We keep hearing the same thing from contract cleaners who look after car parks, plants and warehouses: they can't staff the night shift. I want a driverless machine that sweeps and wet-scrubs in one pass and leaves the floor dry behind it. They'd run it in small fleets, with ordinary cleaners looking after it, so filling from a garden hose, draining and emptying the litter must all work without tools. We expect to build about 200 a year.

It should sweep at least 1 m wide and scrub at least 650 mm, at about 1 m/s, for four hours on a charge. Give it at least 70 litres of clean water, and allow 90 kg for the water in the structure. It should hold 5 litres of litter. It has to climb 5° ramps and park on 8°. Sites are tight: keep it within 1.6 m long, 1.25 m wide and 1.45 m high, and let it turn round in a 2.3 m aisle. Full of water, it must go on a 500 kg tail lift. The floors are wet and gritty, with road salt in winter.

Customers already have charging docks, and it has to use those. It drives in nose first onto two sprung contacts on the centre line, 282 and 323 mm above the floor, which charge at 60 A. People walk about while it works, so it must stop before it reaches anyone ahead, with personnel detection to performance level d. If the navigation gives up, one person must be able to drive it by hand from behind. If it's completely dead, they must be able to straighten it up and push it away.

**Design reasoning**

## What the floor and the ramp demand

My mass budget is 320 kg empty, but the groups add up to about 381 kg. I therefore work with 381 + 90 = 471 kg, or 4.6 kN. On a 5° ramp that pulls back 403 N, and rolling at 2 % adds 92 N. On 8° it pulls 643 N.

The clean water sits 535 mm ahead of the rear axle on a 625 mm wheelbase, so 86 % of it rests on the front wheel. I take 60 % of the full machine there, 2.8 kN.

## Choosing the layout

| Question | Taken | Rejected, and why |
|---|---|---|
| Drive | One steered, driven front wheel | Two driven rear wheels: the litter runners come within 3 mm of the wheel cheeks, so each drive would have to fit in the wheel's own 70 mm |
| Scrubbing | Two counter-rotating rollers, 290 mm front to back | Two 380 mm discs: about 330 mm is free between steering sweep and rear tyres, and discs don't lift litter |
| Brush pressure | The deck's own weight | An actuator pressing down: it needs force control on every bump |
| Drive leads | Hung down the steering axis, twisting over 540 mm | A slip ring: a wearing part for only ±93° |

With the wheel at 90° the machine turns about the middle of its rear axle. The bumper reaches about 1.01 m from there, so it turns in a 2.02 m circle.

## Drives against their loads

| Axis | Needed | Available |
|---|---|---|
| Traction, 5° | 495 N × 0.125 m = 62 N m | 88 N m |
| Brake, 8° | 643 N × 0.125 m = 80 N m | 5 × 30 = 150 N m |
| Steering at a standstill | 0.8 × 2,770 N × 0.092 m / 4 = 51 N m | 60 N m, 130 peak |
| Each roller, drawers full | 0.3 × 250 N × 0.07 m = 5.3 N m | 5.7 N m |
| Deck lift | about 51 kg with litter, 500 N | 1,500 N |
| Squeegee lift | 78 N × 245 / 137 = 140 N | 500 N |

The wheel turns at 84 rpm: 84 × π × 0.25 / 60 = 1.1 m/s.

The drive's peak of 200 N m, above the brake's 150, pulls 1,600 N at the tyre, if it grips, and puts 1,600 × 0.314 = 502 N m into the steering bearing. The ten M5 screws on its 97 mm circle then see 4 × 502 / (10 × 0.097) = 2.1 kN at most, below a usual preload of about 6 kN. At peak steering torque the module 2 teeth carry 130 / 0.1 = 1.3 kN, or 1,300 / (12.5 × 2 × 0.32) = 163 MPa in C45, over the 12.5 mm on which they mesh. Their flank pressure is still to be worked out.

Power is cut at 95° of steering, and rubber buffers end the travel at 100°.

## A frame to carry everything

A 5 mm platform lies on two 40 × 40 × 3 rails. With the whole weight spread over 680 mm, the rails alone see 4,620 × 0.68 / 8 = 393 N m, or 39 MPa against the 235 of S235. The platform alone spans the 242 mm from each rail out to the wheel cheek; that is to be tested. At half the rear wheels' 1.8 kN, 900 × 0.242 = 218 N m bends the 175 mm over a cheek to about 300 MPa if the tube between the cheeks doesn't help, so ribs from rail to cheek must come first. The covers are kept free of the larger loads: grab handle, steering column and lidar stand on posts of the frame.

## Cleaning gear that finds the floor itself

The deck hangs on parallel links. Its actuator runs 30 mm past the floor and the pin comes free in a slot with 60 mm of play, so the bristles take the weight and the deck floats 30 mm either way. The brooms work the same way.

Litter rises between the rollers and is turned aft into two drawers of 3.2 litres. With the machine parked, they lift over 8 mm stops and draw out above the raised squeegee.

The squeegee wipes 1,032 mm, against 756 mm of scrubbing. It trails, swings ±8.5° and rolls ±2°. Its wing screws sit in open slots, so a caught squeegee pulls off rather than bends.

## Making 200 a year

| Pieces | Material | Process | What it asks of the shape |
|---|---|---|---|
| Frame, fork | S235 | Laser, saw, bend, weld, powder coat | Bearing and motor seats cut after welding |
| Deck, squeegee, broom carriages | Stainless 304 | Laser, bend, weld | Flat blanks; suits water, but road salt can pit it |
| Large covers | ABS, 4 mm | Vacuum forming, routing | Open shapes; separate feet bonded inside |
| Most cover feet, pods, pedestal, gear case | ABS | Injection moulding | Draft, thin even walls |
| Hinge parts, backing strips, dock insulator | PA12 | Sintering | Free curves, room for scatter |
| Tanks | HDPE, 8 and 9 mm | Rotomoulding | Large radii, tunnels tying opposite walls, padded seats |
| Gears; wheels and hub caps | C45; aluminium | Turning; hobbing for the gears | Round seats |
| Blades | Natural rubber | Laser cutting, rolled to the arc | Flat strips |

Injection moulding the large covers would need very large tools for 200 sets, so I form them.

Motors, hub reducer, actuators, brushes, fan, pump, battery, sensors and safety controller are bought.

## Stopping for people

A level d laser scanner looks out through a slot in the nose. The brake's 150 / 0.125 = 1,200 N slow 471 kg at 2.55 m/s². Allowing 0.15 s of delay, the machine stops from 1.1 m/s in 0.165 + 0.237 = 0.40 m. The field reaches 0.7 m, so 1.13 m/s² would still do: 0.165 + 0.535 m. That matters, because a single wet tyre does the braking, and on a 5° descent it must hold another 0.86 m/s².

The scanner can't see the flanks, so speed falls to 0.4 m/s beyond 10° of steering and to 0.2 beyond 30°. Docking is held to 0.05 m/s. The safety edge stands 18 mm ahead of the charging strips and the machine stops in 8 mm.

## Leads, hoses and getting inside

Most electronics stand on one panel in the nose. Leads to deck and brooms have loops for the lifts. A 38 mm hose joins squeegee and recovery tank; a 32 mm hose ends in a drain cock clipped to the rear cover.

Assembly runs: welded frame, stub axles, steering, then a deck built on the bench with its links fitted before the motors. Electrics follow, then the front, side and rear covers, the recovery tank, the clean tank, the tail, flanks and hood, and last the rear wheels, brooms, squeegee and drawers.

With the deck down, the rollers come out sideways once skirt, rubber flap and idler door are off, all by hand. The tanks' filling and cleaning openings lie under one top lid.

## Check against the brief

| Target | Verdict |
|---|---|
| Sweep 1 m, scrub 650 mm | Met: 1,132 and 756 mm |
| Floor left dry | To be tested; weak in tight turns |
| About 1 m/s | Met: 1.1 m/s when steering nearly straight |
| Four hours | Not shown: at the 5.3 N m above the rollers take 2 × 5.3 × 78.5 = 832 W, or 1,040 W when I take 80 % for their motors. All else takes 850 W, so four hours need 1,890 × 4 = 7,560 Wh. With a tenth kept back for ageing that makes 8,400 Wh, and the pack holds 25.6 × 330 = 8,448, where 5,888 Wh would last 2.8 hours. Friction and efficiency are guesses, so the draw must be measured, and the pack enlarged if it is higher. It weighs 74.6 kg and lies 746 mm wide over the platform, with the leads led round its ends |
| 70 litres clean; 90 kg allowed | Volume met, narrowly: the filling valve shuts at about 77 litres, and some 5 of them stay below the outlet; the rails take the 90 kg, the platform beside them needs its ribs and is to be tested |
| 5 litres of litter | Met: 6.4 litres |
| Fill, drain, empty without tools | Met for filling, dirty water and litter: hose coupling, drain cock, drawers. The clean tank has no drain yet; one that opens by hand must be added |
| Climb 5°, park on 8° | Torque met; wet grip to be tested |
| 1.6 × 1.25 × 1.45 m | Met with the lid shut: 1.41 × 1.13 × 1.285 m |
| Turn in 2.3 m | Met: 2.02 m |
| 500 kg lift, full | 471 kg by estimate; to be weighed |
| Salt and wet | Mostly stainless cleaning gear; the frame and the chromed guide rods rely on their coatings, to be tested; if the 304 pits, it must become 316 |
| Existing docks, 60 A | Contact heights met; charging to be tested |
| Stop ahead of people, level d | Scanner rated d; braking and whole chain to be tested |
| Drive by hand | Controls provided: hand wheel and hold-to-run paddle at the rear; driving to be tested |
| Move it when dead | Missed on slopes. About 50 crank turns from full lock, then a brake lever, free it; pushing force to be tested. A deck stuck down drags another 0.3 × 500 = 150 N, so a way to raise it without power has to be found. But the lever latches, and on 8° the freed machine pulls away with 643 − 92 = 551 N, so it must give way to a release held at the grab handle, which brakes when let go. Its pull, and its way to a brake that turns with the fork, have to be worked out |
| 200 a year | Processes suit it; moulds not costed |

Weak spots, none of them settled yet:

- The empty mass is 61 kg over my budget. The drives and the brake can take it, but only 29 kg are left to the lift's 500; if the scales show more, weight must come off.
- The rollers share the deck's weight only as evenly as they wear, so one motor can be pushed past its 5.7 N m, from 271 of the 500 N on. It needs stronger motors or a lighter deck.
- The fan stops at 60 litres of dirty water, so one clean fill may need a drain stop. I have yet to ask the buyer whether that will do; if not, the recovery tank must grow.
- The squeegee's small swing can leave water in tight turns. Before each one the controls must shut the water off, lift the wet rollers and run straight on until the squeegee has picked up what they left; the turn itself stays unscrubbed.
- Front-wheel grip falls as water moves aft into the recovery tank. Ramp speed must be set by braking measured on a wet 5° descent with 60 litres aft; if the machine slides when parked on 8°, the rear wheels need brakes too. These must press on the tyres from above, where there is room, and the release at the grab handle must free them as well.
- With the centre of mass about 0.5 m up, full braking shifts 1,200 × 0.5 / 0.625 = 0.96 kN forward, of the 1.8 kN on the rear wheels. Whether they lift on a descent is to be tested. A brake of 8 N m would shift 1,920 × 0.5 / 0.625 = 1.5 kN, nearly all of it, so I take 5 N m, which still holds 8°. Down 5° the machine slows at 1,200 / 471 − 0.86 = 1.7 m/s² and stops in 0.52 m, inside the field.
- The recovery tank comes out only after the hood, the clean tank and the bracket of the drive wheel's leads; that, too, is a question for the buyer.

The model below doesn't have the held brake release, the platform's ribs, the clean tank's drain or a way to raise a dead deck yet. These, the load on the roller motors and the wet braking must be settled before I release the machine; the water shut-off is software and can follow before delivery.

design.py (build123d, millimetres) builds the pieces and their assembly, and ends with product, the parts list, where each made piece names the folder of its shop programs. Its other words: bodies: what moves as one, the first standing still; joins: how the copies of a body hold; joints: a tree, each at 0 in the pose drawn; stops: copies that meet at the end of a range; loops: pins that close a linkage; couples: gears, screws, belts and cables; rolls: how it runs on the floor; springs: their two ends; cables: drawn only; order: each copy with the way it comes from, and how far; show: about six seconds of the product at work; along: threaded on before the wire is fixed; carries: the load of its use; yearly: how many are made in a year; spec: the ratings, loads, sizes and flows of such a product; drives: what moves each axis; tools: tool points with their payload; unit: two parts of one bought reducer or screw. Part 1 of 7:

FILE: design.py
"""Driverless sweeper-scrubber. Millimetres and degrees; z up, the nose toward -y, its left side toward +x."""
import functools
import math

from build123d import *


X, Y, Z, O = Vector(1, 0, 0), Vector(0, 1, 0), Vector(0, 0, 1), Vector(0, 0, 0)
SIDES = (1, -1)
CUT, KEEP = Mode.SUBTRACT, Mode.INTERSECT

# Covers
WALL, SEAM = 4, 2
THIN, DRAFT = 3, 0.7  # of moulded pieces
ROOT_R, SHUT_OFF = THIN / 2, 4  # their inside corners, and the lean of faces on which a mould's halves shut
SPLIT = 645  # white above, black below
TUB_TOP = SPLIT - 0.25
# Control rows of the dome and of the console: z, half width, nose y, tail y, depth of the nose's curve, of the tail's
DOME = ((SPLIT, 463, -982, 308, 294, 178), (832, 446, -938, 291, 294, 178), (1018, 466, -896, 287, 343, 187),
        (1079, 410, -839, 175, 343, 204), (1140, 195, -595, -10, 230, 152), (1140, 0, -150, -150, 0, 0))
CONSOLE = ((1080, 238, -226, 34, 110, 120), (1110, 236, -224, 32, 110, 120), (1128, 234, -222, 30, 110, 120),
           (1134, 215, -216, 12, 105, 110), (1143, 165, -208, -14, 90, 94), (1148, 118, -200, -32, 78, 80))
# Rows of the lower body: z, half width, nose y, and (y, inset) of each crease that sweeps over the rear wheel
TUB = ((100, 477, -997, ((-527, 0), (-403, 7), (-370, 3), (-320, 6), (-295, 9), (-195, 12), (-150, 7))),
       (285, 477, -997, ((-523, 0), (-384, 8), (-334, 3), (-237, 6), (-200, 12), (-118, 15), (-78, 8))),
       (400, 475, -996, ((-517, 0), (-345, 9), (-290, 3), (-182, 6), (-140, 13), (-15, 16), (38, 9))),
       (520, 470, -992, ((-501, 0), (-285, 9), (-225, 3), (-88, 6), (-25, 13), (75, 13), (105, 10))),
       (660, 462, -981, ((-470, 0), (-195, 8), (-118, 4), (50, 7), (90, 9), (105, 9), (117, 9))))
TAIL_Y, NOSE_DEPTH, TAIL_DEPTH, TAIL_TAPER = DOME[0][3], DOME[0][4], DOME[0][5], 0.98
FASCIA_Y, CORNER_Y = -765, 205  # upright seams
SLOT_Z, SKIRT_Z, HEM_Z, TAIL_Z = (180, 225), 299, 124, 162
DOOR_Y, DOOR_Z, DOOR_R = -330, 396, 50
ARCH_R = 147
HOOD_EDGE = ((-405, SPLIT), (-349, 762), (-294, 847), (-236, 920), (-168, 997), (-75, 1073))  # y, z
FLANK_EDGE = ((-195, SPLIT), (-107, 751), (-9, 839), (64, 901), (108, 955), (100, 1010), (62, 1057))
HOOD_FLAT, REAR_FLAT = 460.6, 454.5  # half widths of the flats on which these covers lie on the router
FLANK_LEAN = (3.27, 0.97)  # of a flank panel, upward and aft
FLANK_SCREWS = (((-384, 662), (-1, 0)), ((-312, 792), (-5, 3)), ((-222, 914), (-4, 3)),  # y, z, and the way to the seam
                ((-203, 660), (1, 0)), ((-121, 757), (3, -3)), ((-22, 848), (2, -3)))
SHOULDER_SCREWS = (((-52, 1061), (0, 1)), ((42, 1050), (1, 4)))
FASCIA_SCREW, FLANK_SENSOR, POD_CABLE = ((-781, 432), (1, 0)), (-280, 672), (-9, 971)
HOOD_SCREW, HANDLE_FEET, HANDLE_RISE, HANDLE_D, HANDLE_TAP = (296, -215), ((296, 40), (296, 150)), 42, 12, 16
LID_X, LID_Y, LID_R, LID_Z, LID_GAP = 272, (-646, -205), (235, 12), 1092, 3  # the top lid: half width, front and rear edge, their corners, its level rim
LID_PIVOT, LID_OPEN, NECK_X, NECK_R, NECK_T, NECK_ANGLE, LID_REST_Y = (-712, 1042), 97, 61, 90, 10, -73, -268  # its gooseneck hinge and rests
NECK_END, NECK_SCREWS = 19, (94, 118)  # angle and radii of the screws in a gooseneck's tab
LID_PIN, HOOD_BOSS = 16, (18, 6)  # length of the shoulder; outside and bore
NECK_PLAY, LID_CHEEK = 0.6, 8.5  # on each side of a gooseneck, for the scatter of the sintered hinge and bracket; the bracket's cheeks
DROP_Z, DROP_R, DROP_TOP = 824, 112, (56, 962)  # teardrop panel
EYE_Z, VISOR_Z, CROSS_Z = 939, 877, 770
LIGHT, LIGHT_Z, LIGHT_RISE = (836, 30), 591, 11  # its ends rise
LIGHT_ROOM = (0.1, 0.7)  # in the fascia's opening, along each edge and at each end
RECESS, RECESS_Z, RECESS_Y = (278, 106), 490, -938
SONAR_X, SONAR_Z, SONAR_SIDE, SONAR_PITCH, SONAR_D = 189, 520, (-792, 519), 26, 18
SONAR_RECESS, SONAR_FLARE = (64, 34), 45  # a side sonar's recess
SONAR_DRAFT, SONAR_RUN = 14, 18  # its floor runs out into the skin so far ahead of the middle, for the mould to draw
NOTCH_CUP = (104, 16, -955)  # the closed pocket behind the finger notch: width, height, y of its back
BEACON_Z, BEACON_D = 388, 34
STRIP, STRIP_Z, STRIP_Y, STRIP_STUDS = (102, 21, 12), (282, 323), -1005, (-35, 35)
DOCK_Y = (-985, -997)  # back and face of the strips' insulator
LIDAR_Y, LIDAR_D, LIDAR_Z, PEDESTAL_SCREWS = -116, 108, (1222, 1285), (160, 52)
PEDESTAL_Z, PEDESTAL_FLARE = CONSOLE[-1][0] + 0.1, 6
LIDAR_PLATE, LIDAR_SCREWS, LIDAR_WAY = (100, 4), (70, 3, 30), LIDAR_D + 2  # console and pedestal lift off over the lidar
LIDAR_SEAL = (LIDAR_WAY + 4, LIDAR_PLATE[0], 6)  # the pedestal squeezes its 7 to 5
STOP_AT, WHEEL_AT, SCREEN_AT, KEY_AT, PANEL_HOLE = (181, -72), (-170, 135), (75, 150), (75, 240), 22.3
PADDLE_AT, RELEASE_AT = (200, 225), (0, 240)  # hold-to-run drive paddle, and the button that resets the stop circuit or lifts the brake
PAD_T = 9  # pads behind the covers
TAIL_SCREWS, TAIL_SONAR, TAIL_CAMERA, TRAY_WAY, TAIL_VENT = (225, 16), (300, 300), (150, 430), (750, 264), (-215, 440)
BUMPER_END, BUMPER_Y, BUMPER_Z, BUMPER_BACK, BUMPER_SCREW, BUMPER_LEAD = (370, 286), 385, (335, 385), 5, 160, (-45, 360)  # the rear safety bumper
CRANK_X, CRANK_AT, CRANK_L = -430, (-735, 610), 55  # the steering's hand drive lies behind the plug in the right door

# Frame
FLOOR_Z, FLOOR_T = 380, 5
UNDER_Z = FLOOR_Z - FLOOR_T
RAIL, RAIL_X, RAIL_Y = (40, 3), 110, (-815, 250)
POST, POSTS, HOOD_FOOT_Y = (30, 2), ((426.1, -690), (419.4, -350), (320, 232)), -650
MOUNT_POSTS, MOUNT_T, MOUNT_DEPTH, COLUMN_PCD = {"Handle post": (245, 135), "Column post": (-170, 175)}, 8, 22, 66  # their plates lie so deep under the rear cover's face
DRIVER_HOLE = 14
SHELF_T, SHELF_Y, DOOR_LEAN = 3, -382, 3
CHEEK_X, CHEEK_T, CROSS_AT = 372, 10, (40, 288)
HOOP = (4, 50)  # the bumper's flat bar
NOSE_SLANT, NOSE_R, CORNER_R, NOSE_FLAT, CORNER_ARC = 19, 910, 240, 20, 56
SLOT_WALL, SCANNER_SCREWS = ((430, -722), (60, -896)), [(s * 28, 110) for s in SIDES]
SLOT_PLATE, SLOT_PLATE_X, SLOT_PLATE_SCREWS = (140, 38, 2), 355, [(s * 55, 0) for s in SIDES]  # these two plates show in the slot
MAST_X, MAST_Y, MAST_D, MAST_WALL, MAST_R = 350, -146, 25, 2, 120
BRIDGE_T, BRIDGE_W, BRIDGE_LEGS, BRACKET_T, SHELF_BOSS = 4, 80, (-71, 34), 8, 13
PANEL, PANEL_Y = (580, 380, 4), -813
LUG_H, PULLEY_H, FRAME_LUG_T = 18, 32, 5  # a frame lug goes into an actuator's fork of 6.2
# Openings for cables and hoses, lined with edge trim: clear width, height, corner radius, thickness of the plate, places
TRIMS = {"Nose trim": (170, 44, 22, FLOOR_T, ((0, -852),)), "Side trim": (90, 40, 20, FLOOR_T, ((200, -755), (-200, -755))), "Hose trim": (110, 70, 30, FLOOR_T, ((0, 232),)),
         "Wall trim": (92, 44, 10, 3, ((0, 152),)), "Panel trim": (44, 80, 22, PANEL[2], ((104, 574), (-104, 574))), "Lead trim": (26, 26, 13, 3, ((0, 0),)),
         "Mast trim": (20, 20, 10, BRIDGE_T, ((0, LIDAR_Y),))}
TRIM_T, BUS_WAY, KEY_WAY = 1.5, (-110, 420), (-385, -215)
LEAD_Z, LEAD_SCREWS = 830, [(s * 14, 735) for s in SIDES]  # the bracket from which the drive wheel's leads hang
CLIP_Z, CLIP_FOOT, CLIPS = 10, 16, {10: ((-340, -653), (-340, -420)), 7: ((330, -711), (330, -420), (380, -100))}  # by the cable's diameter
CATCH_Z, CATCH_DEPTH, MAGNET = 508, 25, (20, 5)
SKIRT_POST, SKIRT_POSTS, SKIRT_CATCHES = (25, 2), ((435, -691), (435, -545)), (166, 274)  # each of these posts takes two of a skirt's magnets
SKIRT_POST_Z, SKIRT_REAR, SKIRT_HANGER_T, HOLDER_Y = SKIRT_CATCHES[0] - 12.1, (-172, 274), 5, 13

# Wheels
AXLE_Y, REAR_D, REAR_W, REAR_X, RIM_D = -15, 260, 70, 388, 224
AXLE_FLANGE, AXLE_PCD, AXLE_WASHER = (75, 6), 54, (32, 10.5, 5)
STEER_Y, FRONT_D, FRONT_W, HUB_D = -640, 250, 92, 180
STEER_RANGE, REDUCTION = 93, 30
MODULE, RING_TEETH, PINION_TEETH, GEAR_W = 2, 100, 20, 14
KEY_W, PINION_KEYWAY = 5, 9.3  # DIN 6885 5 x 5
PINION_Y = STEER_Y - MODULE * (RING_TEETH + PINION_TEETH) / 2
SLEW, SLEW_PCD = (80, 165, 22), (97, 148)  # crossed roller bearing 80 x 165 x 22
STEER_T, SLEW_SEAT, STEER_PILOT = 12, 2, 50
FORK_T, SPINDLE_X, SHIM_T, LEG_T, DRIVE_PCD, BRAKE_PCD, DRIVE_PILOT = 8, 56, 1, 12, 156, 90, 40
LEG_X, LEG_BORE, BRAKE_FLANGE, RELEASE_SHAFT = SPINDLE_X + SHIM_T, DRIVE_PILOT + 0.02, 4, (0, -38)
STEER_Z = UNDER_Z - RAIL[0] - STEER_T  # the underside of the steering plate
SLEW_Z = STEER_Z + SLEW_SEAT - SLEW[2]
GEAR_Z = SLEW_Z - 2 - GEAR_W
FORK_D, GEAR_CASE, CASE_SCREWS = 216, (236, 48), (216, 148)
STEER_STOP, EAR_AT, EAR_R = 100, (135, 245), 17  # at this angle the ear of a fork leg meets a buffer: how far aft of the steering axis and how high
BUFFER, BUFFER_STUD, BUFFER_PLATE = (40, 33.6, 25), (8, 23), (38, 2)  # the rubber's base, face and height
STOP_FOOT, STOP_BOSS = (95, 145), 22  # a steering stop's welded edge, measured like the ear, and its radius round the buffer

# Side brooms
BROOM_X, BROOM_Y, BROOM_D, TUFTS = 396, -633, 340, 32
CARRIAGE_Z, CARRIAGE_T, GUIDES, GUIDE_D, BROOM_LUG = 135, 6, ((-86, 45), (-86, -45)), 12, -55
BROOM_STROKE, BROOM_SINK, BROOM_FLOAT, GUIDE_Z = 50, 20, 26, 120  # the stroke runs 20 past the floor, and the carriage's weight lies on the tufts
BROOM_LIFT, BROOM_HUB_Z, BROOM_HUB_L, BROOM_PCD, HUB_KEY = BROOM_STROKE - BROOM_SINK, 104, 24, 38, (4, 7.8)  # DIN 6885 4 x 4
FLOAT_T, FLOAT_GAP = 4, 21.6  # a pair of slotted lugs takes an actuator's eye between them

# Scrub deck; its own sizes count from the floor under its middle when it is down
DECK_Y, DECK_LIFT, DECK_X, DECK_T, DECK_TOP = -308, 80, 385, 5, 180
DECK_STROKE, DECK_FLOAT = 110, 60  # the stroke runs 30 past the floor: the deck's weight, about 40 kg, lies on the bristles, and it floats 30 up and 30 down
DECK_END, RIB_Y, BELT_SET, ROLLER_PLAY = 148, 50, (5, 2), 2  # the motors slide 5 in to take their belts, and 2 out
ROLLER_D, ROLLER_L, ROLLER_Y = 140, 756, 75
BELT_PITCH, BELT_TEETH, PULLEY_TEETH, BELT_SPAN, BELT_W = 5, 107, (20, 48), 181.1, 15  # HTD 5M
MOTOR_Z = ROLLER_D / 2 + math.sqrt(BELT_SPAN ** 2 - ROLLER_Y ** 2)
BELT_TURN = math.degrees(math.atan2(ROLLER_D / 2 - MOTOR_Z, -ROLLER_Y))
LINK, LINK_X, LINK_T, DECK_PINS = 220, 140, 8, (228, 274)
LINK_RISE = math.degrees(math.asin(DECK_LIFT / 2 / LINK))
LINK_Y = DECK_Y - LINK * math.cos(math.radians(LINK_RISE))
SPRAY_AT, SPRAY_X = (-34, 162), -42
# Litter rises between the rollers, and the deflector turns it aft through a throat 38 high, which passes whatever the front lip lets in
HOOD_T, LIP_Z, DEFLECTOR_AT, DEFLECTOR_ANGLE = 2, 35, (-26, 134), 38
VANE_Y, VANE_SHIFT, VANE_Z = (45, 125), 30, ROLLER_D / 2 + 74  # four walls in that throat steer the whole swept width into the trays
# Two drawers of 3.2 litres. With the machine parked they are lifted over their stops, and drawn out aft above the raised squeegee
TRAY_X, TRAY_W, TRAY_T, TRAY_STOP, TRAY_GRIP = 196, 340, 1.5, (100, 8, 3), (8, 100, 130, 150)  # grip: rod, width, reach, z
RUNNER_Y, RUNNER_Z, RUNNER_W, HOOD_Y = 150, 60, TRAY_W + 6, 294
TRAY = ((123, 128), (RUNNER_Y + 4, 96), (RUNNER_Y + 4, RUNNER_Z + TRAY_T), (HOOD_Y - 4, RUNNER_Z + TRAY_T), (HOOD_Y - 4, DECK_TOP - 12))
RIB_H, TRAY_RIB_T, TRAY_RIB_END = 20, 4, 6  # the height of the ribs on the hood; a tray rib's thickness, and its height aft
TRAY_DRAINS = [(60 * (k - 2), RUNNER_Y + 24) for k in range(5)]  # the water runs back to the floor
DOOR_SCREWS, GUARD_SCREWS = ((70, 196), (116, 196)), ((-138, 70), (-72, 220))
EYE_SPAN = 98  # an actuator's length from pin to pin, less its stroke

# Squeegee
BLADE_R, BLADE_Y, BLADE_ARC, CHANNEL, BLADE_H = 1000, 278, 29, 38, 52
BAND_SCREWS, BAND_Z, BEAM_TOP = (-26, -13, 0, 13, 26), 36, BLADE_H + 3
END_ROLLER, CASTOR = (BLADE_R + 14, 28.4), (BLADE_R + 75, 23)  # radius, angle
KNOBS, CARRIER_T = [(s * 119, 249) for s in SIDES], 4
ARM_AT, ARM_X, YOKE_Z, SWING_Y, SWING, ROPE_Y = (15, 100), 68, 62, 45, 8.5, 152
ANGLE_SCREWS, ANGLE_SET, PIVOT_D = ((30, 165), (30, 220)), 8, 20  # the arm's pivot is set up to 8 higher or lower, which tips the blades by 1.8 degrees
ROLL_Y, ROLL_Z, ROLL = (203, 251), 85, 2  # the squeegee rolls about this axis to follow the floor
ROLL_PIN, ROLL_FLOAT = 12, 1  # the front bush locates the carrier; the rear one floats so much further each way on this longer shoulder
CASTOR_Z, CASTOR_STEM = 74, 45  # a castor is set up to 10 higher or lower between two nuts, as the blades wear
SQUEEGEE_LIFT, ROPE_PULL, ROPE_STROKE, SHEAVE_R, WINCH_Y = 12.5, 30, 50, 14, -115
CASTOR_D, BLADE_FOLD = 40, 4  # the blades fold so far before the castors carry
SPRING_AT, SPRING_D, SPRING_WIRE, SPRING_COILS, SPRING_FREE, SPRING_FITTED = (45, 134, YOKE_Z + 19), 12, 1.6, 19, 50, 60
FLAP_X, FLAP_Y, FLAP_Z, FLAP_SCREWS = 448, (-365, -165), 8, ((-45, 286), (45, 286))

# Tanks (80 litres of clean water; the level sensor stops the fan at 60 of dirty, the float at 68) and battery: width, depth, height, and the y of the middle
TANK_R, TUNNEL_R, GROOVE, GROOVE_R = 24, (30, 22), (72, 14), 14  # a tunnel's mouth and waist; a groove's diameter and depth, and the radius of its rim
CLEAN, CLEAN_Y, CLEAN_WALL = (590, 310, 570), -550, 8
DIRTY, DIRTY_Y, DIRTY_WALL = (620, 470, 320), -132, 9
BATTERY, BATTERY_Y = (746, 280, 235), -125
CAP_D, CAP_AT, FILLER_D, FILLER_AT, CLEAN_GAUGE, GAUGE_D = 130, (170, -560), 48, (-170, -545), (0, -530), 20
OVERFLOW_AT, LEAD_CHANNEL = (-235, -520), 70
HATCH, HATCH_AT, FLOAT_D, FLOAT_AT, DIRTY_GAUGE = (310, 134, 60), (-25, -262), 64, (215, -262), (-240, -262)
BALL_D, BALL_SEAT, CAGE, DUCT_Z = 56, (36, 24), (30, 137), 1027  # seat and cage floor: bore, and depth under the tank's top
CLEAN_STRAP, DIRTY_STRAP, CHOCK_X, CHOCK_H, CHOCK_GAP, CHOCK_PAD = -455, -34, 170, 40, 6, 8
FAN_AT, FAN_PCD, MUFFLER_Z, RISER_AT, DRAIN_AT = (115, 137), 166, 549, (0, 48), (-100, 48)
MUFFLER, FAN_GASKET, DRAIN_Z, COCK_AT, CHARGE_AT = (80, 62), 10, 485, (-340, 800), (-395, -590)
DRAIN_THREAD = 40  # M40 x 1.5: its nut passes over the spigot
AIR_BORE, DRAIN_BORE, WATER_BORE, SPRAY_BORE, SPIGOT = 38, 32, 13, 10, 30  # the hoses' bores, which are their spigots' diameters; a spigot's length
SPRAY_PIPE, INLET_PIPE, PORT_PIPE = (16, 1.5), (SPRAY_BORE, 1), (AIR_BORE, 1.5)  # diameter, wall
OUTLET_AT, FEED_X, PUMP_Y, VALVE_X = (-520, 425), 335, -325, 68
# Electrics on the panel in the nose: x, z, width, height, depth
ELECTRICS = {"Computer": (0, 700, 190, 90, 55), "Traction driver": (-200, 470, 130, 100, 55), "Steering driver": (-200, 590, 110, 70, 35),
             "Brush driver": (200, 470, 130, 100, 55), "Auxiliary driver": (200, 590, 130, 80, 45), "Converter": (200, 700, 100, 60, 32),
             "Safety relay": (-200, 700, 90, 80, 45), "Main contactor": (-85, 480, 56, 70, 50), "Charge contactor": (85, 480, 56, 70, 50),
             "Fuse block": (0, 480, 70, 80, 50)}
STUDDED, STUD_PITCH, BAR = ("Main contactor", "Fuse block", "Charge contactor"), 32, (20, 3)  # four M8 studs on each front, joined by copper bars
TERMINAL_COVER, TERMINAL_SCREWS, TERMINAL_POST = (252, 84, 19, 2.5), [(s * 46, 515) for s in SIDES], 40  # the cover: width, height, depth, wall
BOARD, BOARD_Z, BOARD_HOLES = (130, 76), 595, (120, 66)
PLUGS = {name: (20 * (k - 2), z) for z, row in ((-25, ("supply", "pump", "valve", "light", "coil")), (25, ("steering", "computer", "battery", "wheel", "auxiliary")))
         for k, name in enumerate(row)}


# ---------------------------------------------------------------- drawing aids

def at(point, axis=Z, x=None):
    """The place whose z runs along axis."""
    return Plane(Vector(point), x_dir=x, z_dir=axis).location


def polar(r, angle):
    return r * math.cos(math.radians(angle)), r * math.sin(math.radians(angle))


def circle_of(d, count, first=0):
    return [polar(d / 2, first + 360 * k / count) for k in range(count)]


def corners(w, h):
    return [(s * w / 2, t * h / 2) for s in SIDES for t in SIDES]


def both(half):
    """An outline that is symmetric about x = 0, from its right half."""
    return [*half, *((-p[0], *p[1:]) for p in half[::-1] if p[0])]


def outline(points):
    """A sketch through corners (x, y) or (x, y, radius)."""
    with BuildSketch(mode=Mode.PRIVATE) as sketch:
        turn = sum(a[0] * b[1] - a[1] * b[0] for a, b in zip(points, [*points[1:], points[0]]))
        Polygon(*[p[:2] for p in (points if turn > 0 else points[::-1])], align=None)
        for x, y, r in (p for p in points if len(p) > 2):
            fillet(sketch.vertices().sort_by_distance((x, y, 0))[0], r)
    return sketch.sketch


def folded(path, t, r):
    """The section of a sheet of thickness t that lies to the left of path, bent with inner radius r."""
    ways = [(Vector(b) - Vector(a)).normalized() for a, b in zip(path, path[1:])]
    near, far = [], []
    for p, u, v in zip(path, [ways[0], *ways], [*ways, ways[-1]]):
        q, turn = Vector(p) + Z.cross(u + v) * (t / (1 + u.dot(v))), u.cross(v).Z
        near.append((*p, *([r + t * (turn > 0)] if abs(turn) > 1e-6 else [])))
        far.append((q.X, q.Y, *([r + t * (turn < 0)] if abs(turn) > 1e-6 else [])))
    return outline(near + far[::-1])


def rounded(w, h, r, x=0, y=0):
    if 2 * r < min(w, h):
        return outline([(x + s * w / 2, y + t * h / 2, r) for s, t in ((-1, -1), (1, -1), (1, 1), (-1, 1))])
    with BuildSketch(mode=Mode.PRIVATE) as sketch, Locations((x, y)):
        SlotOverall(max(w, h), min(w, h), rotation=90 * (h > w)) if w != h else Circle(w / 2)
    return sketch.sketch


def disc(d, x=0, y=0):
    return rounded(d, d, d, x, y)


def prism(sketch, start, end, plane=Plane.XY, mode=Mode.ADD):
    """Extrudes a sketch from start to end along the plane's normal (XZ looks to -y)."""
    extrude(plane.offset(start) * sketch, end - start, dir=plane.z_dir, mode=mode)


def tapered(sketch, start, end, plane=Plane.XY, mode=Mode.ADD, draft=DRAFT):
    """The same with draft: it narrows toward its end."""
    return extrude(plane.offset(start) * sketch, abs(end - start), dir=plane.z_dir * math.copysign(1, end - start), taper=draft, mode=mode)


def block(x0, x1, y0, y1, z0, z1, mode=Mode.ADD):
    prism(outline([(x0, y0), (x1, y0), (x1, y1), (x0, y1)]), z0, z1, mode=mode)


def rods(d, start, end, points=((0, 0),), plane=Plane.XY, mode=Mode.ADD):
    prism(Sketch([disc(d, *p).face() for p in points]), start, end, plane, mode)


def holes(d, points=((0, 0),), plane=Plane.XY, start=-800, end=800):
    rods(d, start, end, points, plane, CUT)


def turned(*profile, mode=Mode.ADD):
    """Revolves corners (radius, z) about z."""
    revolve(Plane.XZ * outline(profile), Axis.Z, mode=mode)


def pipe(d, bore, *points):
    """A pipe along corners, each bent to its own diameter."""
    with BuildLine(mode=Mode.PRIVATE) as line:
        FilletPolyline(*points, radius=d)
    sweep(Plane(points[0], z_dir=Vector(points[1]) - Vector(points[0])) * (disc(d) - disc(bore)), line.wire())


def sharp_edges(part):
    sides = {}
    for face in part.faces():
        for edge in face.edges():
            sides.setdefault(edge, []).append(face.normal_at(edge @ 0.5))
    return [edge for edge, ways in sides.items() if ways[0].dot(ways[-1]) < 0.95]


def make_plate(points, t, *drilled):
    """A flat piece with holes (diameter, places); a hole of a thread's own size is tapped."""
    with BuildPart() as plate:
        prism(outline(points), 0, t)
        for d, places in drilled:
            holes(d, places)
    return plate.part


def make_ring(outer, bore, length):
    with BuildPart() as ring:
        rods(outer, 0, length)
        holes(bore)
    return ring.part


# ---------------------------------------------------------------- the skin

def quadrant(n, count):
    """Points of a quarter superellipse of unit size, from (0, 1) to (1, 0)."""
    ways = [(math.sin(math.pi / 2 * k / count), math.sin(math.pi / 2 * (count - k) / count)) for k in range(count + 1)]
    return [(s / (s ** n + c ** n) ** (1 / n), c / (s ** n + c ** n) ** (1 / n)) for s, c in ways]


def nose_curve(w, nose, depth):
    return [(w * s, nose + depth * (1 - c)) for s, c in quadrant(2.3, 8)]


def tail_curve(w, tail, depth):
    return [(w * c, tail - depth * (1 - s)) for s, c in quadrant(2.6, 6)]


def ring(rows, t, steps):
    """Points round a cap at t, on the Bezier curve of its control rows; steps: points along each flank."""
    z, w, nose, tail, fore, aft = (sum(math.comb(5, k) * t ** k * (1 - t) ** (5 - k) * row[i] for k, row in enumerate(rows)) for i in range(6))
    front, rear = nose_curve(w, nose, fore), tail_curve(w * (TAIL_TAPER if steps else 1), tail, aft)
    (x0, y0), (x1, y1) = front[-1], rear[0]
    half = front + [(x0 + (x1 - x0) * (3 - 2 * k) * k * k, y0 + (y1 - y0) * k) for k in (i / (steps + 1) for i in range(1, steps + 1))] + rear
    return [Vector(x, y, z) for x, y in half[::-1]] + [Vector(-x, y, z) for x, y in half[1:-1]]


def heading(a, p, b):
    """The tangent at p of the circle through three points."""
    return ((p - a) / (p - a).length ** 2 + (b - p) / (b - p).length ** 2).normalized()


@functools.cache
def cap(rows, depth, top, count, steps):
    """The solid under a lofted cap, depth below its outer face."""
    base, knots, wires = ring(rows, 0, steps), [0], []
    for a, b in zip(base, base[1:] + base[:1]):
        knots.append(knots[-1] + (b - a).length)
    for k in range(count + 1):
        points, above = ring(rows, top * k / count, steps), ring(rows, top * k / count + 1e-4, steps)
        sunk = [p - (q - p).cross(heading(a, p, b)).normalized() * depth for a, p, b, q in zip([points[-1], *points], points, [*points[1:], points[0]], above)]
        if k in (0, count):
            sunk = [Vector(p.X, p.Y, points[0].Z - depth * (k > 0)) for p in sunk]
        wires.append(Wire([Edge.make_spline(sunk, periodic=True, parameters=knots)]))
    return Solid.make_loft(wires)


def dome(depth=0):
    return cap(DOME, depth, 0.94, 16, 6)


def flat_dome(half, depth=0):
    return dome(depth) & Box(2 * (half - depth), 4000, 4000, mode=Mode.PRIVATE)


@functools.cache
def hood_skin(depth=0):
    return flat_dome(HOOD_FLAT, depth)


def console(depth=0):
    return cap(CONSOLE, depth, 1, 10, 0)


@functools.cache
def tub(depth=0):
    """The lower body, depth below its outer face."""
    def end(half, z, way):
        points = [Vector(x, y, z) for x, y in both(half[::way])]
        ends = [Y * way * s for s in (1, -1)]
        tangents = [ends[0], *map(heading, points, points[1:], points[2:]), ends[1]]
        return Edge.make_spline([p + Z.cross(t) * depth * way for p, t in zip(points, tangents)], ends, scale=False)

    wires = []
    for z, w, nose, creases in TUB:
        front, rear = nose_curve(w, nose, NOSE_DEPTH), tail_curve(w * TAIL_TAPER, TAIL_Y, TAIL_DEPTH)
        flank = [front[-1], *((w - inset, y) for y, inset in creases), rear[0]]
        lines = [Edge.make_line((s * (a[0] - depth), a[1], z), (s * (b[0] - depth), b[1], z)) for s in SIDES for a, b in zip(flank, flank[1:])]
        wires.append(Wire([end(front, z, -1), *lines, end(rear, z, 1)]))
    return Solid.make_loft(wires)


@functools.cache
def shell(body):
    """The wall of a cap, open below."""
    (rim, *outer), (bore, *inner) = (body(depth).faces().sort_by(Axis.Z) for depth in (0, WALL))
    return Solid(Shell([*outer, *inner, Face(rim.outer_wire(), [bore.outer_wire()])])).fix()


def lower_wall(*box):
    """What lies in a box of the lower body's wall."""
    add(tub())
    block(*box, KEEP)
    add(tub(WALL), mode=CUT)


def spot(body, start, way):
    """Where a ray meets a body, and the outward normal there."""
    hits = [hit for face in body.faces() for hit in face.find_intersection_points(Axis(start, way))]
    point, normal = min(hits, key=lambda hit: (hit[0] - Vector(start)).dot(way))
    return point, normal * (-1 if normal.dot(way) > 0 else 1)


def on_side(body, side, y, z):
    return spot(body, (side * 600, y, z), -X * side)


def on_top(body, x, y):
    return spot(body, (x, y, 1400), -Z)


def on_nose(body, x, z):
    return spot(body, (x, -1200, z), Y)


def on_tail(body, x, z):
    return spot(body, (x, 1200, z), -Y)


def seated(point, normal, toward=Z, lift=0.0):
    """A place on the skin: z along the normal, x as near toward as it can be."""
    return at(point + normal * lift, normal, toward - normal * toward.dot(normal))


def snug(place, body, points, gap=0.05):
    """Shifts a place along its z until the nearest of points lies gap inside body."""
    axis = Plane(place).z_dir
    starts = [(place * Pos(p)).position for p in points]
    return Pos(axis * (min((spot(body, p + axis * 60, -axis)[0] - p).dot(axis) for p in starts) - gap)) * place


# ---------------------------------------------------------------- covers: vacuum formed ABS, trimmed on the router

def arcs(points):
    """A chain of tangent arcs through points."""
    with BuildLine(mode=Mode.PRIVATE) as line:
        last = ThreePointArc(*points[:3])
        for point in points[3:]:
            last = TangentArc(last @ 1, point, tangent=last % 1)
    return list(line.edges())


def closed(edges, *points):
    """The face that edges bound, with straight lines through points."""
    return Sketch([Face(Wire([*edges, *(Edge.make_line(a, b) for a, b in zip(points, points[1:]))]))])


def grown(sketch, amount):
    return Sketch([Face(sketch.face().outer_wire().offset_2d(amount))])


@functools.cache
def seam(front):
    """Points on the skin along the left flank's front or rear seam, from the foot upward."""
    line = Wire(arcs(HOOD_EDGE) if front else [*arcs(FLANK_EDGE), Edge.make_line(FLANK_EDGE[-1], HOOD_EDGE[-1])])
    if not front:
        line = line.fillet_2d(20, [line.vertices().sort_by_distance(FLANK_EDGE[-1])[0]])
    points = sorted(([line @ (k / 64) for k in range(65)][::way] for way in SIDES), key=lambda row: row[0].Y)[0]
    return [on_side(dome(), 1, p.X, max(p.Y, SPLIT + 0.01))[0] for p in points]


def flank_place(side):
    return Rot(0, -side * FLANK_LEAN[0], side * FLANK_LEAN[1])


def flank_room(front, gap=0, axis=X):
    """What lies on the left flank's side of one seam, whose edge runs along axis."""
    way = 1 if front else -1
    plane = Plane((200, -150, 900), x_dir=Y - axis * axis.Y, z_dir=axis)
    points = [Vector(p.X, p.Y) for p in map(plane.to_local_coords, seam(front))]
    ways = [(points[1] - points[0]).normalized(), *map(heading, points, points[1:], points[2:]), (points[-1] - points[-2]).normalized()]
    points = [p - Z.cross(t) * gap * way for p, t in zip(points, ways)]
    line = Edge.make_spline([2 * points[0] - points[1], *points, 2 * points[-1] - points[-2]])
    low, high = line @ 0 - (line % 0) * 40, line @ 1 + (line % 1) * 40
    region = closed([line], line @ 1, high, (500 * way, high.Y), (500 * way, low.Y), low, line @ 0)
    return extrude(plane * region, 400, dir=axis, mode=Mode.PRIVATE)


def on_both_sides(part):
    return [part, mirror(part, Plane.YZ, mode=Mode.PRIVATE)]


@functools.cache
def console_opening():
    """The console's foot, with its seam."""
    foot = ring(CONSOLE, 0, 0)
    points = [p + Z.cross(heading(a, p, b)) * SEAM / 2 - Z * p.Z for a, p, b in zip([foot[-1], *foot], foot, [*foot[1:], foot[0]])]
    return Sketch([Face(Wire([Edge.make_spline(points[::-1], periodic=True)]))])


def teardrop():
    with BuildSketch(mode=Mode.PRIVATE) as sketch:
        x, z = DROP_TOP
        a, b = polar(DROP_R, 23)
        add(outline(both([(a, DROP_Z + b), (x + 7, z, 22)])))
        add(disc(2 * DROP_R, 0, DROP_Z))
    return sketch.sketch


def drill(place, d, depth=3 * WALL):
    holes(d, plane=Plane(place), start=-depth, end=2 * WALL)


def flank_screws(side, rows=FLANK_SCREWS + SHOULDER_SCREWS, body=dome):
    return [seated(*on_side(body(), side, *p), Vector(0, *way)) for p, way in rows]


def hood_screw(side):
    point, normal = on_top(dome(), side * HOOD_SCREW[0], HOOD_SCREW[1])
    return at(point, Vector(normal.X, 0, normal.Z), Y)


@functools.cache
def handle_place():
    """Midway between the grab handle's feet; x runs aft along it, and z along its legs."""
    (a, m), (b, n) = (on_top(dome(), *p) for p in HANDLE_FEET)
    way = (b - a).normalized()
    return at((a + b) / 2, m + n - way * (m + n).dot(way), way)


def handle_feet():
    a, b = (on_top(dome(), *p)[0] for p in HANDLE_FEET)
    return [(s * round((b - a).length / 2), 0) for s in SIDES]


@functools.cache
def column_place():
    return seated(*on_top(dome(), *WHEEL_AT), -Y)


def clip_place():
    return seated(*on_tail(dome(), *COCK_AT), X)


def on_tail_plate(x, z, way):
    """A pair of screws in the tail, over (1) or under (-1) a plate's face at z; x points away from the plate."""
    spots = [on_tail(tub(), s * x, z + TAIL_SCREWS[1] * way) for s in SIDES]
    return [at(point, Vector(normal.X, normal.Y), Z * way) for point, normal in spots]


def tail_screws():
    return on_tail_plate(TAIL_SCREWS[0], FLOOR_Z, 1) + on_tail_plate(TAIL_SCREWS[0], SPLIT - SHELF_T, -1)


def bumper_screws():
    return on_tail_plate(BUMPER_SCREW, UNDER_Z, -1)


def door_plug():
    return at(*on_side(tub(), -1, *CRANK_AT))


def rear_sonars():
    return [seated(*on_tail(tub(), s * TAIL_SONAR[0], TAIL_SONAR[1]), X) for s in SIDES]


def lid_shape(gap):
    return outline(both([(LID_X + gap, y + s * gap, r + gap) for y, r, s in zip(LID_Y, LID_R, (-1, 1))]))


def light_shape(gap=0, end_gap=0):
    w, h, r = LIGHT[0] / 2 - end_gap, LIGHT[1] / 2 - gap, 9
    low, high = ([(-w, z + LIGHT_RISE), (0, z), (w, z + LIGHT_RISE)] for z in (LIGHT_Z - h, LIGHT_Z + h))
    with BuildSketch(mode=Mode.PRIVATE) as sketch:
        add(closed([Edge.make_three_point_arc(*low), Edge.make_line(low[2], high[2]), Edge.make_three_point_arc(*high[::-1])], high[0], low[0]))
        fillet(sketch.vertices(), r)
    return sketch.sketch


def side_sonar(side):
    """The floor of its recess leans with the skin, and has draft toward the nose."""
    point, normal = on_side(tub(), side, SONAR_SIDE[0] - SONAR_RUN, SONAR_SIDE[1])
    way = Vector(side, -math.tan(math.radians(SONAR_DRAFT)), normal.Z / abs(normal.X)).normalized()
    return seated(point + (Y - way * way.Y).normalized() * SONAR_RUN, way)


def sonars():
    return [*(seated(*on_nose(tub(), s * SONAR_X, SONAR_Z), X) for s in SIDES), *map(side_sonar, SIDES)]


def sonar_recesses(grow):
    """Formed in the fascia's sides."""
    more = grow * math.tan(math.radians(90 - SONAR_FLARE) / 2)
    (h, w), run, depth = (size / 2 + more for size in SONAR_RECESS), 3 * SONAR_RUN, 16
    flare = depth * math.tan(math.radians(SONAR_FLARE))
    with BuildPart(mode=Mode.PRIVATE) as room:
        loft([Pos(0, 0, z - grow) * outline(both([(h + out, -w - out, w + out), (h + out + 3, run + out)])) for z, out in ((0, 0), (depth, flare))], ruled=True)
        fillet(room.faces().sort_by(Axis.Z)[0].edges(), 2 + grow)
    return on_both_sides(side_sonar(1) * room.part)


@functools.cache
def fascia_core():
    return tub(WALL) - sonar_recesses(WALL)


def fascia_skin():
    """The sheet rolls over the recesses' rims."""
    floors = [Plane(side_sonar(s)) for s in SIDES]
    on_rim = lambda edge: any(p.length < SONAR_RECESS[0] and p.Z > 0.3 for p in (floor.to_local_coords(edge @ 0.5) for floor in floors))
    with BuildPart(mode=Mode.PRIVATE) as body:
        add(tub() - sonar_recesses(0))
        fillet(body.faces().filter_by(GeomType.BSPLINE).edges().filter_by(on_rim), WALL)
    return body.part


def make_hood():
    with BuildPart() as hood:
        add(dome())
        block(-HOOD_FLAT, HOOD_FLAT, -1100, HOOD_EDGE[-1][0], SPLIT - 1, 1200, KEEP)
        add(hood_skin(WALL), mode=CUT)
        add(on_both_sides(flank_room(True)), mode=CUT)
        prism(console_opening(), 1000, 1200, mode=CUT)
        prism(lid_shape(LID_GAP), 1000, 1200, mode=CUT)
        prism(grown(teardrop(), SEAM / 2), 700, 1100, Plane.XZ, CUT)
        for side in SIDES:
            drill(hood_screw(side), 5.5)
    return hood.part


def make_lid():
    """Opens forward over both tanks' lids."""
    with BuildPart() as lid:
        add(dome())
        prism(lid_shape(0), LID_Z, 1200, mode=KEEP)
        add(dome(WALL), mode=CUT)
        prism(console_opening(), 1000, 1200, mode=CUT)
        prism(rounded(96, 14, 7, 0, CONSOLE[0][2] - 26), 1000, 1200, mode=CUT)  # hand slot
    return lid.part


def make_rear_cover():
    with BuildPart() as cover:
        add(dome())
        block(-REAR_FLAT, REAR_FLAT, FLANK_EDGE[0][0] - 5, 400, SPLIT - 1, 1108, KEEP)
        add(flat_dome(REAR_FLAT, WALL), mode=CUT)
        block(-600, 600, -400, HOOD_EDGE[-1][0] + SEAM, 1000, 1200, CUT)
        add(on_both_sides(flank_room(False)), mode=CUT)
        prism(console_opening(), 1000, 1200, mode=CUT)
        holes(HANDLE_D + 2, handle_feet(), Plane(handle_place()), -3 * WALL, 2 * WALL)
        drill(column_place(), 25)
        drill(clip_place(), 5.5)
        for point in (SCREEN_AT, KEY_AT, PADDLE_AT, RELEASE_AT):
            drill(at(*on_top(dome(), *point)), PANEL_HOLE)
    return cover.part


def mirrored(part):
    with BuildPart() as other:
        add(mirror(part, Plane.YZ, mode=Mode.PRIVATE))
    return other.part


@functools.cache
def make_left_flank():
    with BuildPart() as panel:
        add(shell(dome))
        for front in (True, False):
            add(flank_room(front, SEAM, Plane(flank_place(1)).x_dir), mode=KEEP)
        for place in flank_screws(1):
            drill(place, 4.5)
        for point, d in ((FLANK_SENSOR, 16), (POD_CABLE, 14)):  # cable ways
            drill(at(*on_side(dome(), 1, *point)), d)
    with BuildPart() as upright:
        add(flank_place(1).inverse() * panel.part)
        box = upright.part.bounding_box()
        block(0, box.max.X - 0.1, -600, 600, box.min.Z + 0.6, 1200, KEEP)  # a flat to lie on, and a square hem
    return upright.part


def make_right_flank():
    return mirrored(make_left_flank())


def pedestal_screws():
    return [(x, LIDAR_Y + y) for x, y in corners(*PEDESTAL_SCREWS)]


def make_console():
    with BuildPart() as top:
        add(shell(console))
        block(-300, 300, -300, 100, CONSOLE[0][0] + 0.2, 1200, KEEP)  # its feet bear first
        holes(4.5, pedestal_screws(), end=1200)
        holes(LIDAR_SEAL[0], [(0, LIDAR_Y)], end=1200)
        drill(at(*on_top(console(), *STOP_AT)), PANEL_HOLE)  # 22 mm stop button
    return top.part


def make_fascia():
    outer, inner = fascia_skin(), fascia_core()
    with BuildPart() as fascia:
        add(outer)
        block(-600, 600, -1100, FASCIA_Y - SEAM / 2, SLOT_Z[1], TUB_TOP, KEEP)
        add(inner, mode=CUT)
        notch = outline(both([(38, SPLIT - 15, 8), (56, SPLIT + 8)]))  # for the fingers, under the hood
        for opening in (notch, light_shape(), rounded(*RECESS, 48, 0, RECESS_Z), disc(BEACON_D, 0, BEACON_Z),
                        rounded(STRIP[0] + 6, 68, 5, 0, sum(STRIP_Z) / 2)):
            prism(opening, 780, 1100, Plane.XZ, CUT)
        for place in sonars():
            for s in SIDES:
                drill(place * Pos(s * SONAR_PITCH / 2, 0), SONAR_D)
        for side in SIDES:
            drill(flank_screws(side, [FASCIA_SCREW], tub)[0], 4.5)
    return fascia.part


def door_shape(gap):
    return outline([(FASCIA_Y - 20, DOOR_Z - gap), (DOOR_Y + gap, DOOR_Z - gap, DOOR_R + gap), (DOOR_Y + gap, SPLIT + 20), (FASCIA_Y - 20, SPLIT + 20)])


def skirt_shape(gap):
    return outline([(FASCIA_Y - 20, 90), (-92 + gap, 90), (-92 + gap, SKIRT_Z + gap, 4 + gap), (FASCIA_Y - 20, SKIRT_Z + gap)])


@functools.cache
def make_left_side():
    with BuildPart() as panel:
        lower_wall(0, 600, FASCIA_Y + SEAM / 2, CORNER_Y, TAIL_Z, TUB_TOP)
        for opening in (door_shape(SEAM), skirt_shape(SEAM), disc(2 * ARCH_R, AXLE_Y, REAR_D / 2), disc(60, -682, DOOR_Z + 8)):
            prism(opening, 0, 600, Plane.YZ, CUT)
    return panel.part


@functools.cache
def make_left_door():
    with BuildPart() as door:
        lower_wall(0, 600, FASCIA_Y + SEAM / 2, 0, 0, SPLIT - SEAM / 2)
        prism(door_shape(0), 0, 600, Plane.YZ, KEEP)
    return door.part


@functools.cache
def make_left_skirt():
    with BuildPart() as skirt:
        lower_wall(0, 600, FASCIA_Y + SEAM / 2, 0, HEM_Z, SPLIT)
        prism(skirt_shape(0), 0, 600, Plane.YZ, KEEP)
        slot_end = rounded(200, SLOT_Z[1] - SLOT_Z[0], 24, -812, sum(SLOT_Z) / 2)
        over_broom = outline([(-716, HEM_Z - 10), (-684, 150, 20), (-575, 150, 60), (-480, HEM_Z - 10)])
        for opening in (slot_end, over_broom, disc(2 * ARCH_R, AXLE_Y, REAR_D / 2)):
            prism(opening, 0, 600, Plane.YZ, CUT)
    return skirt.part


def make_right_side():
    return mirrored(make_left_side())


def make_right_door():
    with BuildPart() as door:
        add(mirrored(make_left_door()))
        drill(door_plug(), PANEL_HOLE)
    return door.part


def make_right_skirt():
    return mirrored(make_left_skirt())


def make_tail_panel():
    (wide, high), (x, z) = TRAY_WAY, TAIL_VENT
    under = outline(both([(wide / 2, TAIL_Z - 20), (wide / 2, high, 10), (80, high, 10), (80, TAIL_Z + 150, 30)]))  # for the trays and the suction hose
    exhaust = [rounded(w, 12, 6, FAN_AT[0], MUFFLER_Z + 17 * k) for k, w in ((-1, 40), (0, 56), (1, 40))]
    vents = [rounded(140, 10, 5, x, z + 24 * k) for k in range(5)]  # for the fan motor's cooling air
    with BuildPart() as panel:
        lower_wall(-600, 600, CORNER_Y + SEAM, 400, TAIL_Z, TUB_TOP)
        for opening in (under, *exhaust, *vents, disc(DRAIN_THREAD + 1, DRAIN_AT[0], DRAIN_Z)):
            prism(opening, -400, 0, Plane.XZ, CUT)
        for place in tail_screws() + bumper_screws():
            drill(place, 5.5)
        drill(at(*on_tail(tub(), *BUMPER_LEAD)), 12)
        for place in rear_sonars():
            for s in SIDES:
                drill(place * Pos(s * SONAR_PITCH / 2, 0), SONAR_D)
        drill(at(*on_tail(tub(), *TAIL_CAMERA)), PANEL_HOLE)
    return panel.part


# ---------------------------------------------------------------- small covers and bonded feet, moulded from ABS; thick strips are sintered from PA12

def visor():
    """The plane of the camera that looks down at the floor ahead."""
    return Plane((0, -915, VISOR_Z - 10), x_dir=X, z_dir=(0, -1, -1))


VISOR = ((886, 146, 72, 2), (922, 112, 48, 3), (936, 84, 24, 6))  # sections: -y, width, height, rise
OVAL, SCOOP_TOP = (130, 64, 1.5), VISOR_Z - 6
STEP_R = 0.8  # inside corners behind the panel and in the pods


def under(sketch, depth):
    """What lies behind a patch of the nose, from depth below the dome's face inward."""
    return tapered(sketch, 840, 990, Plane.XZ, Mode.PRIVATE) & dome(depth)


def visor_body(inset):
    return loft([Plane.XZ.offset(y - inset * k / 2) * rounded(w - 2 * inset, h - 2 * inset, h / 2 - inset - 1, 0, VISOR_Z + rise)
                 for k, (y, w, h, rise) in enumerate(VISOR)], mode=Mode.PRIVATE)

def scoop(grow):
    """The channel under the visor: the floor camera lies on its sloping floor and looks down along it."""
    floor = Plane(visor().from_local_coords((0, -14 - grow)), z_dir=visor().y_dir)
    top = Plane((0, -950, SCOOP_TOP - grow), z_dir=(0, *polar(1, 90 - (SHUT_OFF if grow else DRAFT))))  # the mould's halves shut on the open top of its walls
    with BuildPart(mode=Mode.PRIVATE) as channel:
        tapered(rounded(75.6 + 2 * grow, 200, 1.5, 0, SCOOP_TOP), 950, 880, Plane.XZ)
        split(bisect_by=floor, keep=Keep.TOP)
        fillet(channel.faces().filter_by(floor).edges().sort_by(Axis.X)[::3], ROOT_R + grow)
        split(bisect_by=top, keep=Keep.BOTTOM)
    return channel.part


def camera_socket(grow):
    """Takes the upper camera."""
    with BuildPart(mode=Mode.PRIVATE) as socket:
        tapered(rounded(77.6 + 2 * grow, 29.6 + 2 * grow, 3.8 + grow, 0, EYE_Z), 910, 846 - grow, Plane.XZ)
        fillet(socket.faces().sort_by(Axis.Y)[-1].edges(), ROOT_R + grow)
    return socket.part


def edges_on(part, *bodies):
    """The sharp edges of a part that lie on the faces of all these bodies."""
    shells = [body.shell() for body in bodies]
    return [edge for edge in sharp_edges(part) if all(shell.distance_to(edge @ 0.5) < 0.01 for shell in shells)]


@functools.cache
def teardrop_core():
    """The room behind the teardrop panel."""
    with BuildPart() as behind_visor:
        add(visor_body(THIN))
        fillet(behind_visor.faces().sort_by(Axis.Y)[0].edges(), ROOT_R)
        add(scoop(THIN), mode=CUT)
    with BuildPart() as room:
        add(under(grown(teardrop(), 0.8 - THIN), THIN))
        fillet(edges_on(room.part, dome(THIN)), STEP_R)
        add(dome(WALL + THIN))
        add(under(rounded(OVAL[0] - 4, OVAL[1] - 4, OVAL[1], 0, CROSS_Z), THIN - OVAL[2]))
        for body in (camera_socket(THIN), scoop(THIN)):
            add(body, mode=CUT)
            fillet([edge for edge in edges_on(room.part, body, dome(THIN)) if abs(edge.center().X) > 1], STEP_R)
        add(behind_visor.part)
    return room.part


def make_teardrop():
    with BuildPart() as panel:
        add(under(grown(teardrop(), 0.8), 0))
        add(visor_body(0))
        fillet(edges_on(panel.part, dome(), visor_body(0)), ROOT_R)
        add(under(grown(teardrop(), 11), WALL + 0.05))  # flange, bonded behind the hood
        add(under(rounded(OVAL[0] + 2, OVAL[1] + 2, OVAL[1], 0, CROSS_Z), -OVAL[2]))
        block(-50, 50, -870, -830, EYE_Z - 20, EYE_Z + 20)
        add(teardrop_core(), mode=CUT)
        add([scoop(0), camera_socket(0)], mode=CUT)
        holes(10, [(0, EYE_Z)], Plane.XZ, 830, 850)  # cable way
        for w, h in ((106, 3), (2, 38)):  # the cross slit
            tapered(rounded(w, h, 0.5, 0, CROSS_Z), 960, 935, Plane.XZ, CUT)
    return panel.part


POD_TILT = 22.5
POD_PLACE = Rot(POD_TILT, 0, 0)


def pod_window():
    """The plane of a flank camera, which looks ahead and down."""
    return Plane((445.5, -47, 955), x_dir=X, z_dir=(0, *polar(-1, POD_TILT)))


POD = ((345, ((-90, 1050), (40, 1036), (34, 868), (-56, 868))), (432, ((-74, 1018), (22, 1012), (24, 884), (-32, 884))),
       (460, ((-64, 992), (-4, 990), (6, 926), (-31, 920))))  # sections: x, corners
POD_LAND = ((330, -100), (353, -100), (370, 50), (330, 50))  # the top rim ends in a land of about 1.5, not in a feather edge


def pod_body(inset):
    sections = [(x, outline([(*p, 10) for p in quad])) for x, quad in POD]
    return loft([Plane.YZ.offset(x - inset) * (grown(section, -inset) if inset else section) for x, section in sections], mode=Mode.PRIVATE)


@functools.cache
def pod_core():
    window = pod_window()
    with BuildPart() as collar:
        tapered(rounded(54, 66, 3), 462, window.origin.X - 14, Plane((0, window.origin.Y, window.origin.Z), x_dir=window.z_dir, z_dir=X))
        fillet(collar.faces().sort_by(Axis.X)[0].edges(), 2.5)
    with BuildPart() as room:
        add(pod_body(2.5))
        fillet(room.faces().sort_by(Axis.X)[-1].edges(), 3)
        add(collar.part, mode=CUT)
        fillet(edges_on(room.part, collar.part), STEP_R)
        add(dome(-0.1))
        prism(outline(POD_LAND), 1020, 1060)
    return POD_PLACE.inverse() * room.part


def pod_pocket():
    """The camera's seat and its cable way, which a side core forms."""
    with BuildPart() as pocket:
        tapered(rounded(23, 60, 2), -24, 80, pod_window(), draft=-0.5)
        fillet(pocket.faces().sort_by(Axis.Y)[-1].edges(), STEP_R)
        rods(10, -27.2, -24, plane=pod_window())
    return POD_PLACE.inverse() * pocket.part


@functools.cache
def make_left_pod():
    with BuildPart() as pod:
        add(POD_PLACE.inverse() * pod_body(0))
        add([pod_core(), pod_pocket()], mode=CUT)
    return pod.part


def make_right_pod():
    return mirrored(make_left_pod())


PEDESTAL = ((0, 102, 76), (LIDAR_Z[0] - PEDESTAL_Z, 63, 61))  # sections: z, half width, half length


def pedestal_cone(inset):
    return loft([Plane.XY.offset(z - inset * k) * Ellipse(a - inset, b - inset, mode=Mode.PRIVATE) for k, (z, a, b) in enumerate(PEDESTAL)], mode=Mode.PRIVATE)


def pedestal_blend():
    """Runs the cone out into the console's top, and ends in a low upright rim."""
    (_, a0, b0), (high, a1, b1), rim = *PEDESTAL, 1.5
    rows = [(rim + 12 * k * k, PEDESTAL_FLARE * (1 - k) ** 2 - 0.3 * k) for k in (0, 0.35, 0.7, 1)]
    section = lambda z, out: Plane.XY.offset(z) * Ellipse(a0 + (a1 - a0) * z / high + out, b0 + (b1 - b0) * z / high + out, mode=Mode.PRIVATE)
    return [loft([section(0, PEDESTAL_FLARE - 0.2), section(*rows[0])], mode=Mode.PRIVATE), loft([section(*row) for row in rows], mode=Mode.PRIVATE)]


def make_pedestal():
    outer, inner = [pedestal_cone(0), *pedestal_blend()], pedestal_cone(THIN)
    with BuildPart() as room:
        add(inner)
        for x, y in corners(*PEDESTAL_SCREWS):  # a rib ties each boss to the wall
            for section in (disc(8.6, x, y), Pos(x, y) * Rot(0, 0, math.degrees(math.atan2(2 * y, x))) * rounded(24, 2.8, 0.5, 12)):
                tapered(section, 45, 0, mode=CUT)
            add(tapered(disc(3.4, x, y), 0, 45, mode=Mode.PRIVATE, draft=0.5) & inner)
    with BuildPart() as pedestal:
        add(outer)
        add(room.part, mode=CUT)
        holes(LIDAR_WAY)
    return pedestal.part


def recess(grow):
    with BuildPart(mode=Mode.PRIVATE) as room:
        loft([Plane.XZ.offset(y) * rounded(RECESS[0] - 2 * (k - grow), RECESS[1] - 2 * (k - grow), 48 - k + grow, 0, RECESS_Z)
              for y, k in ((-RECESS_Y - grow, 18), (975, 2), (1005, 0))], ruled=True)
        fillet(room.faces().sort_by(Axis.Y)[-1].edges(), ROOT_R)
    return room.part


@functools.cache
def bezel_core():
    with BuildPart(mode=Mode.PRIVATE) as room:
        add(tub(WALL + THIN) - recess(THIN))
        fillet(edges_on(room.part, recess(THIN), tub(WALL + THIN)), ROOT_R)
    return room.part


def make_bezel():
    """The recess of the wide camera, bonded behind the fascia."""
    with BuildPart() as bezel:
        prism(rounded(RECESS[0] + 26, RECESS[1] + 26, 61, 0, RECESS_Z), 900, 1100, Plane.XZ)
        add(tub(WALL + 0.05), mode=KEEP)
        add([bezel_core(), recess(0)], mode=CUT)
        prism(rounded(230, 60, 22, 0, RECESS_Z), 900, 1000, Plane.XZ, CUT)
    return bezel.part


def make_notch_cup():
    """Bonded behind the finger notch, and closed on all other sides: neither spray nor a wire gets past it.."""
    (w, h, back), wall = NOTCH_CUP, 2
    with BuildPart() as flange:
        block(-w / 2 - 10, w / 2 + 10, -1000, back, SPLIT - h - 9, TUB_TOP)
        add(tub(WALL + THIN), mode=CUT)
    with BuildPart() as cup:
        block(-w / 2 - wall, w / 2 + wall, -1000, back + wall, SPLIT - h - wall, TUB_TOP)
        add(flange.part)
        add(tub(WALL + 0.05), mode=KEEP)
        block(-w / 2, w / 2, -1000, back, SPLIT - h, TUB_TOP - wall, CUT)
    return cup.part


def make_terminal_cover():
    """Shuts the link bars, studs and lugs in: plus in one pocket, minus in the other.."""
    (w, h, deep, wall), (x, z, _, _, face) = TERMINAL_COVER, ELECTRICS["Fuse block"]
    with BuildPart() as cover:
        prism(rounded(w, h, 5, x, z), face + 0.2, face + deep)
        for s in SIDES:
            prism(rounded(w - 2 * wall, h / 2 - 1.5 * wall, 3, x, z + s * (h - wall) / 4), face, face + deep - wall, mode=CUT)
        for k, _, turn in LUG_TURNS:  # a notch for each lug's sleeved barrel
            prism(rounded(16, 11, 1, 24), -1, 2 * BAR[1] + 8.5, Plane(PANEL_FACE.inverse() * POWER_STUDS[k] * Rot(0, 0, turn)), CUT)
        for p in TERMINAL_SCREWS:  # these bosses also shut the gaps between the units
            prism(rounded(20, 13, 3, *p), TERMINAL_POST, face + deep)
        holes(9, TERMINAL_SCREWS, start=TERMINAL_POST + 2)
        holes(4.5, TERMINAL_SCREWS)
    return cover.part
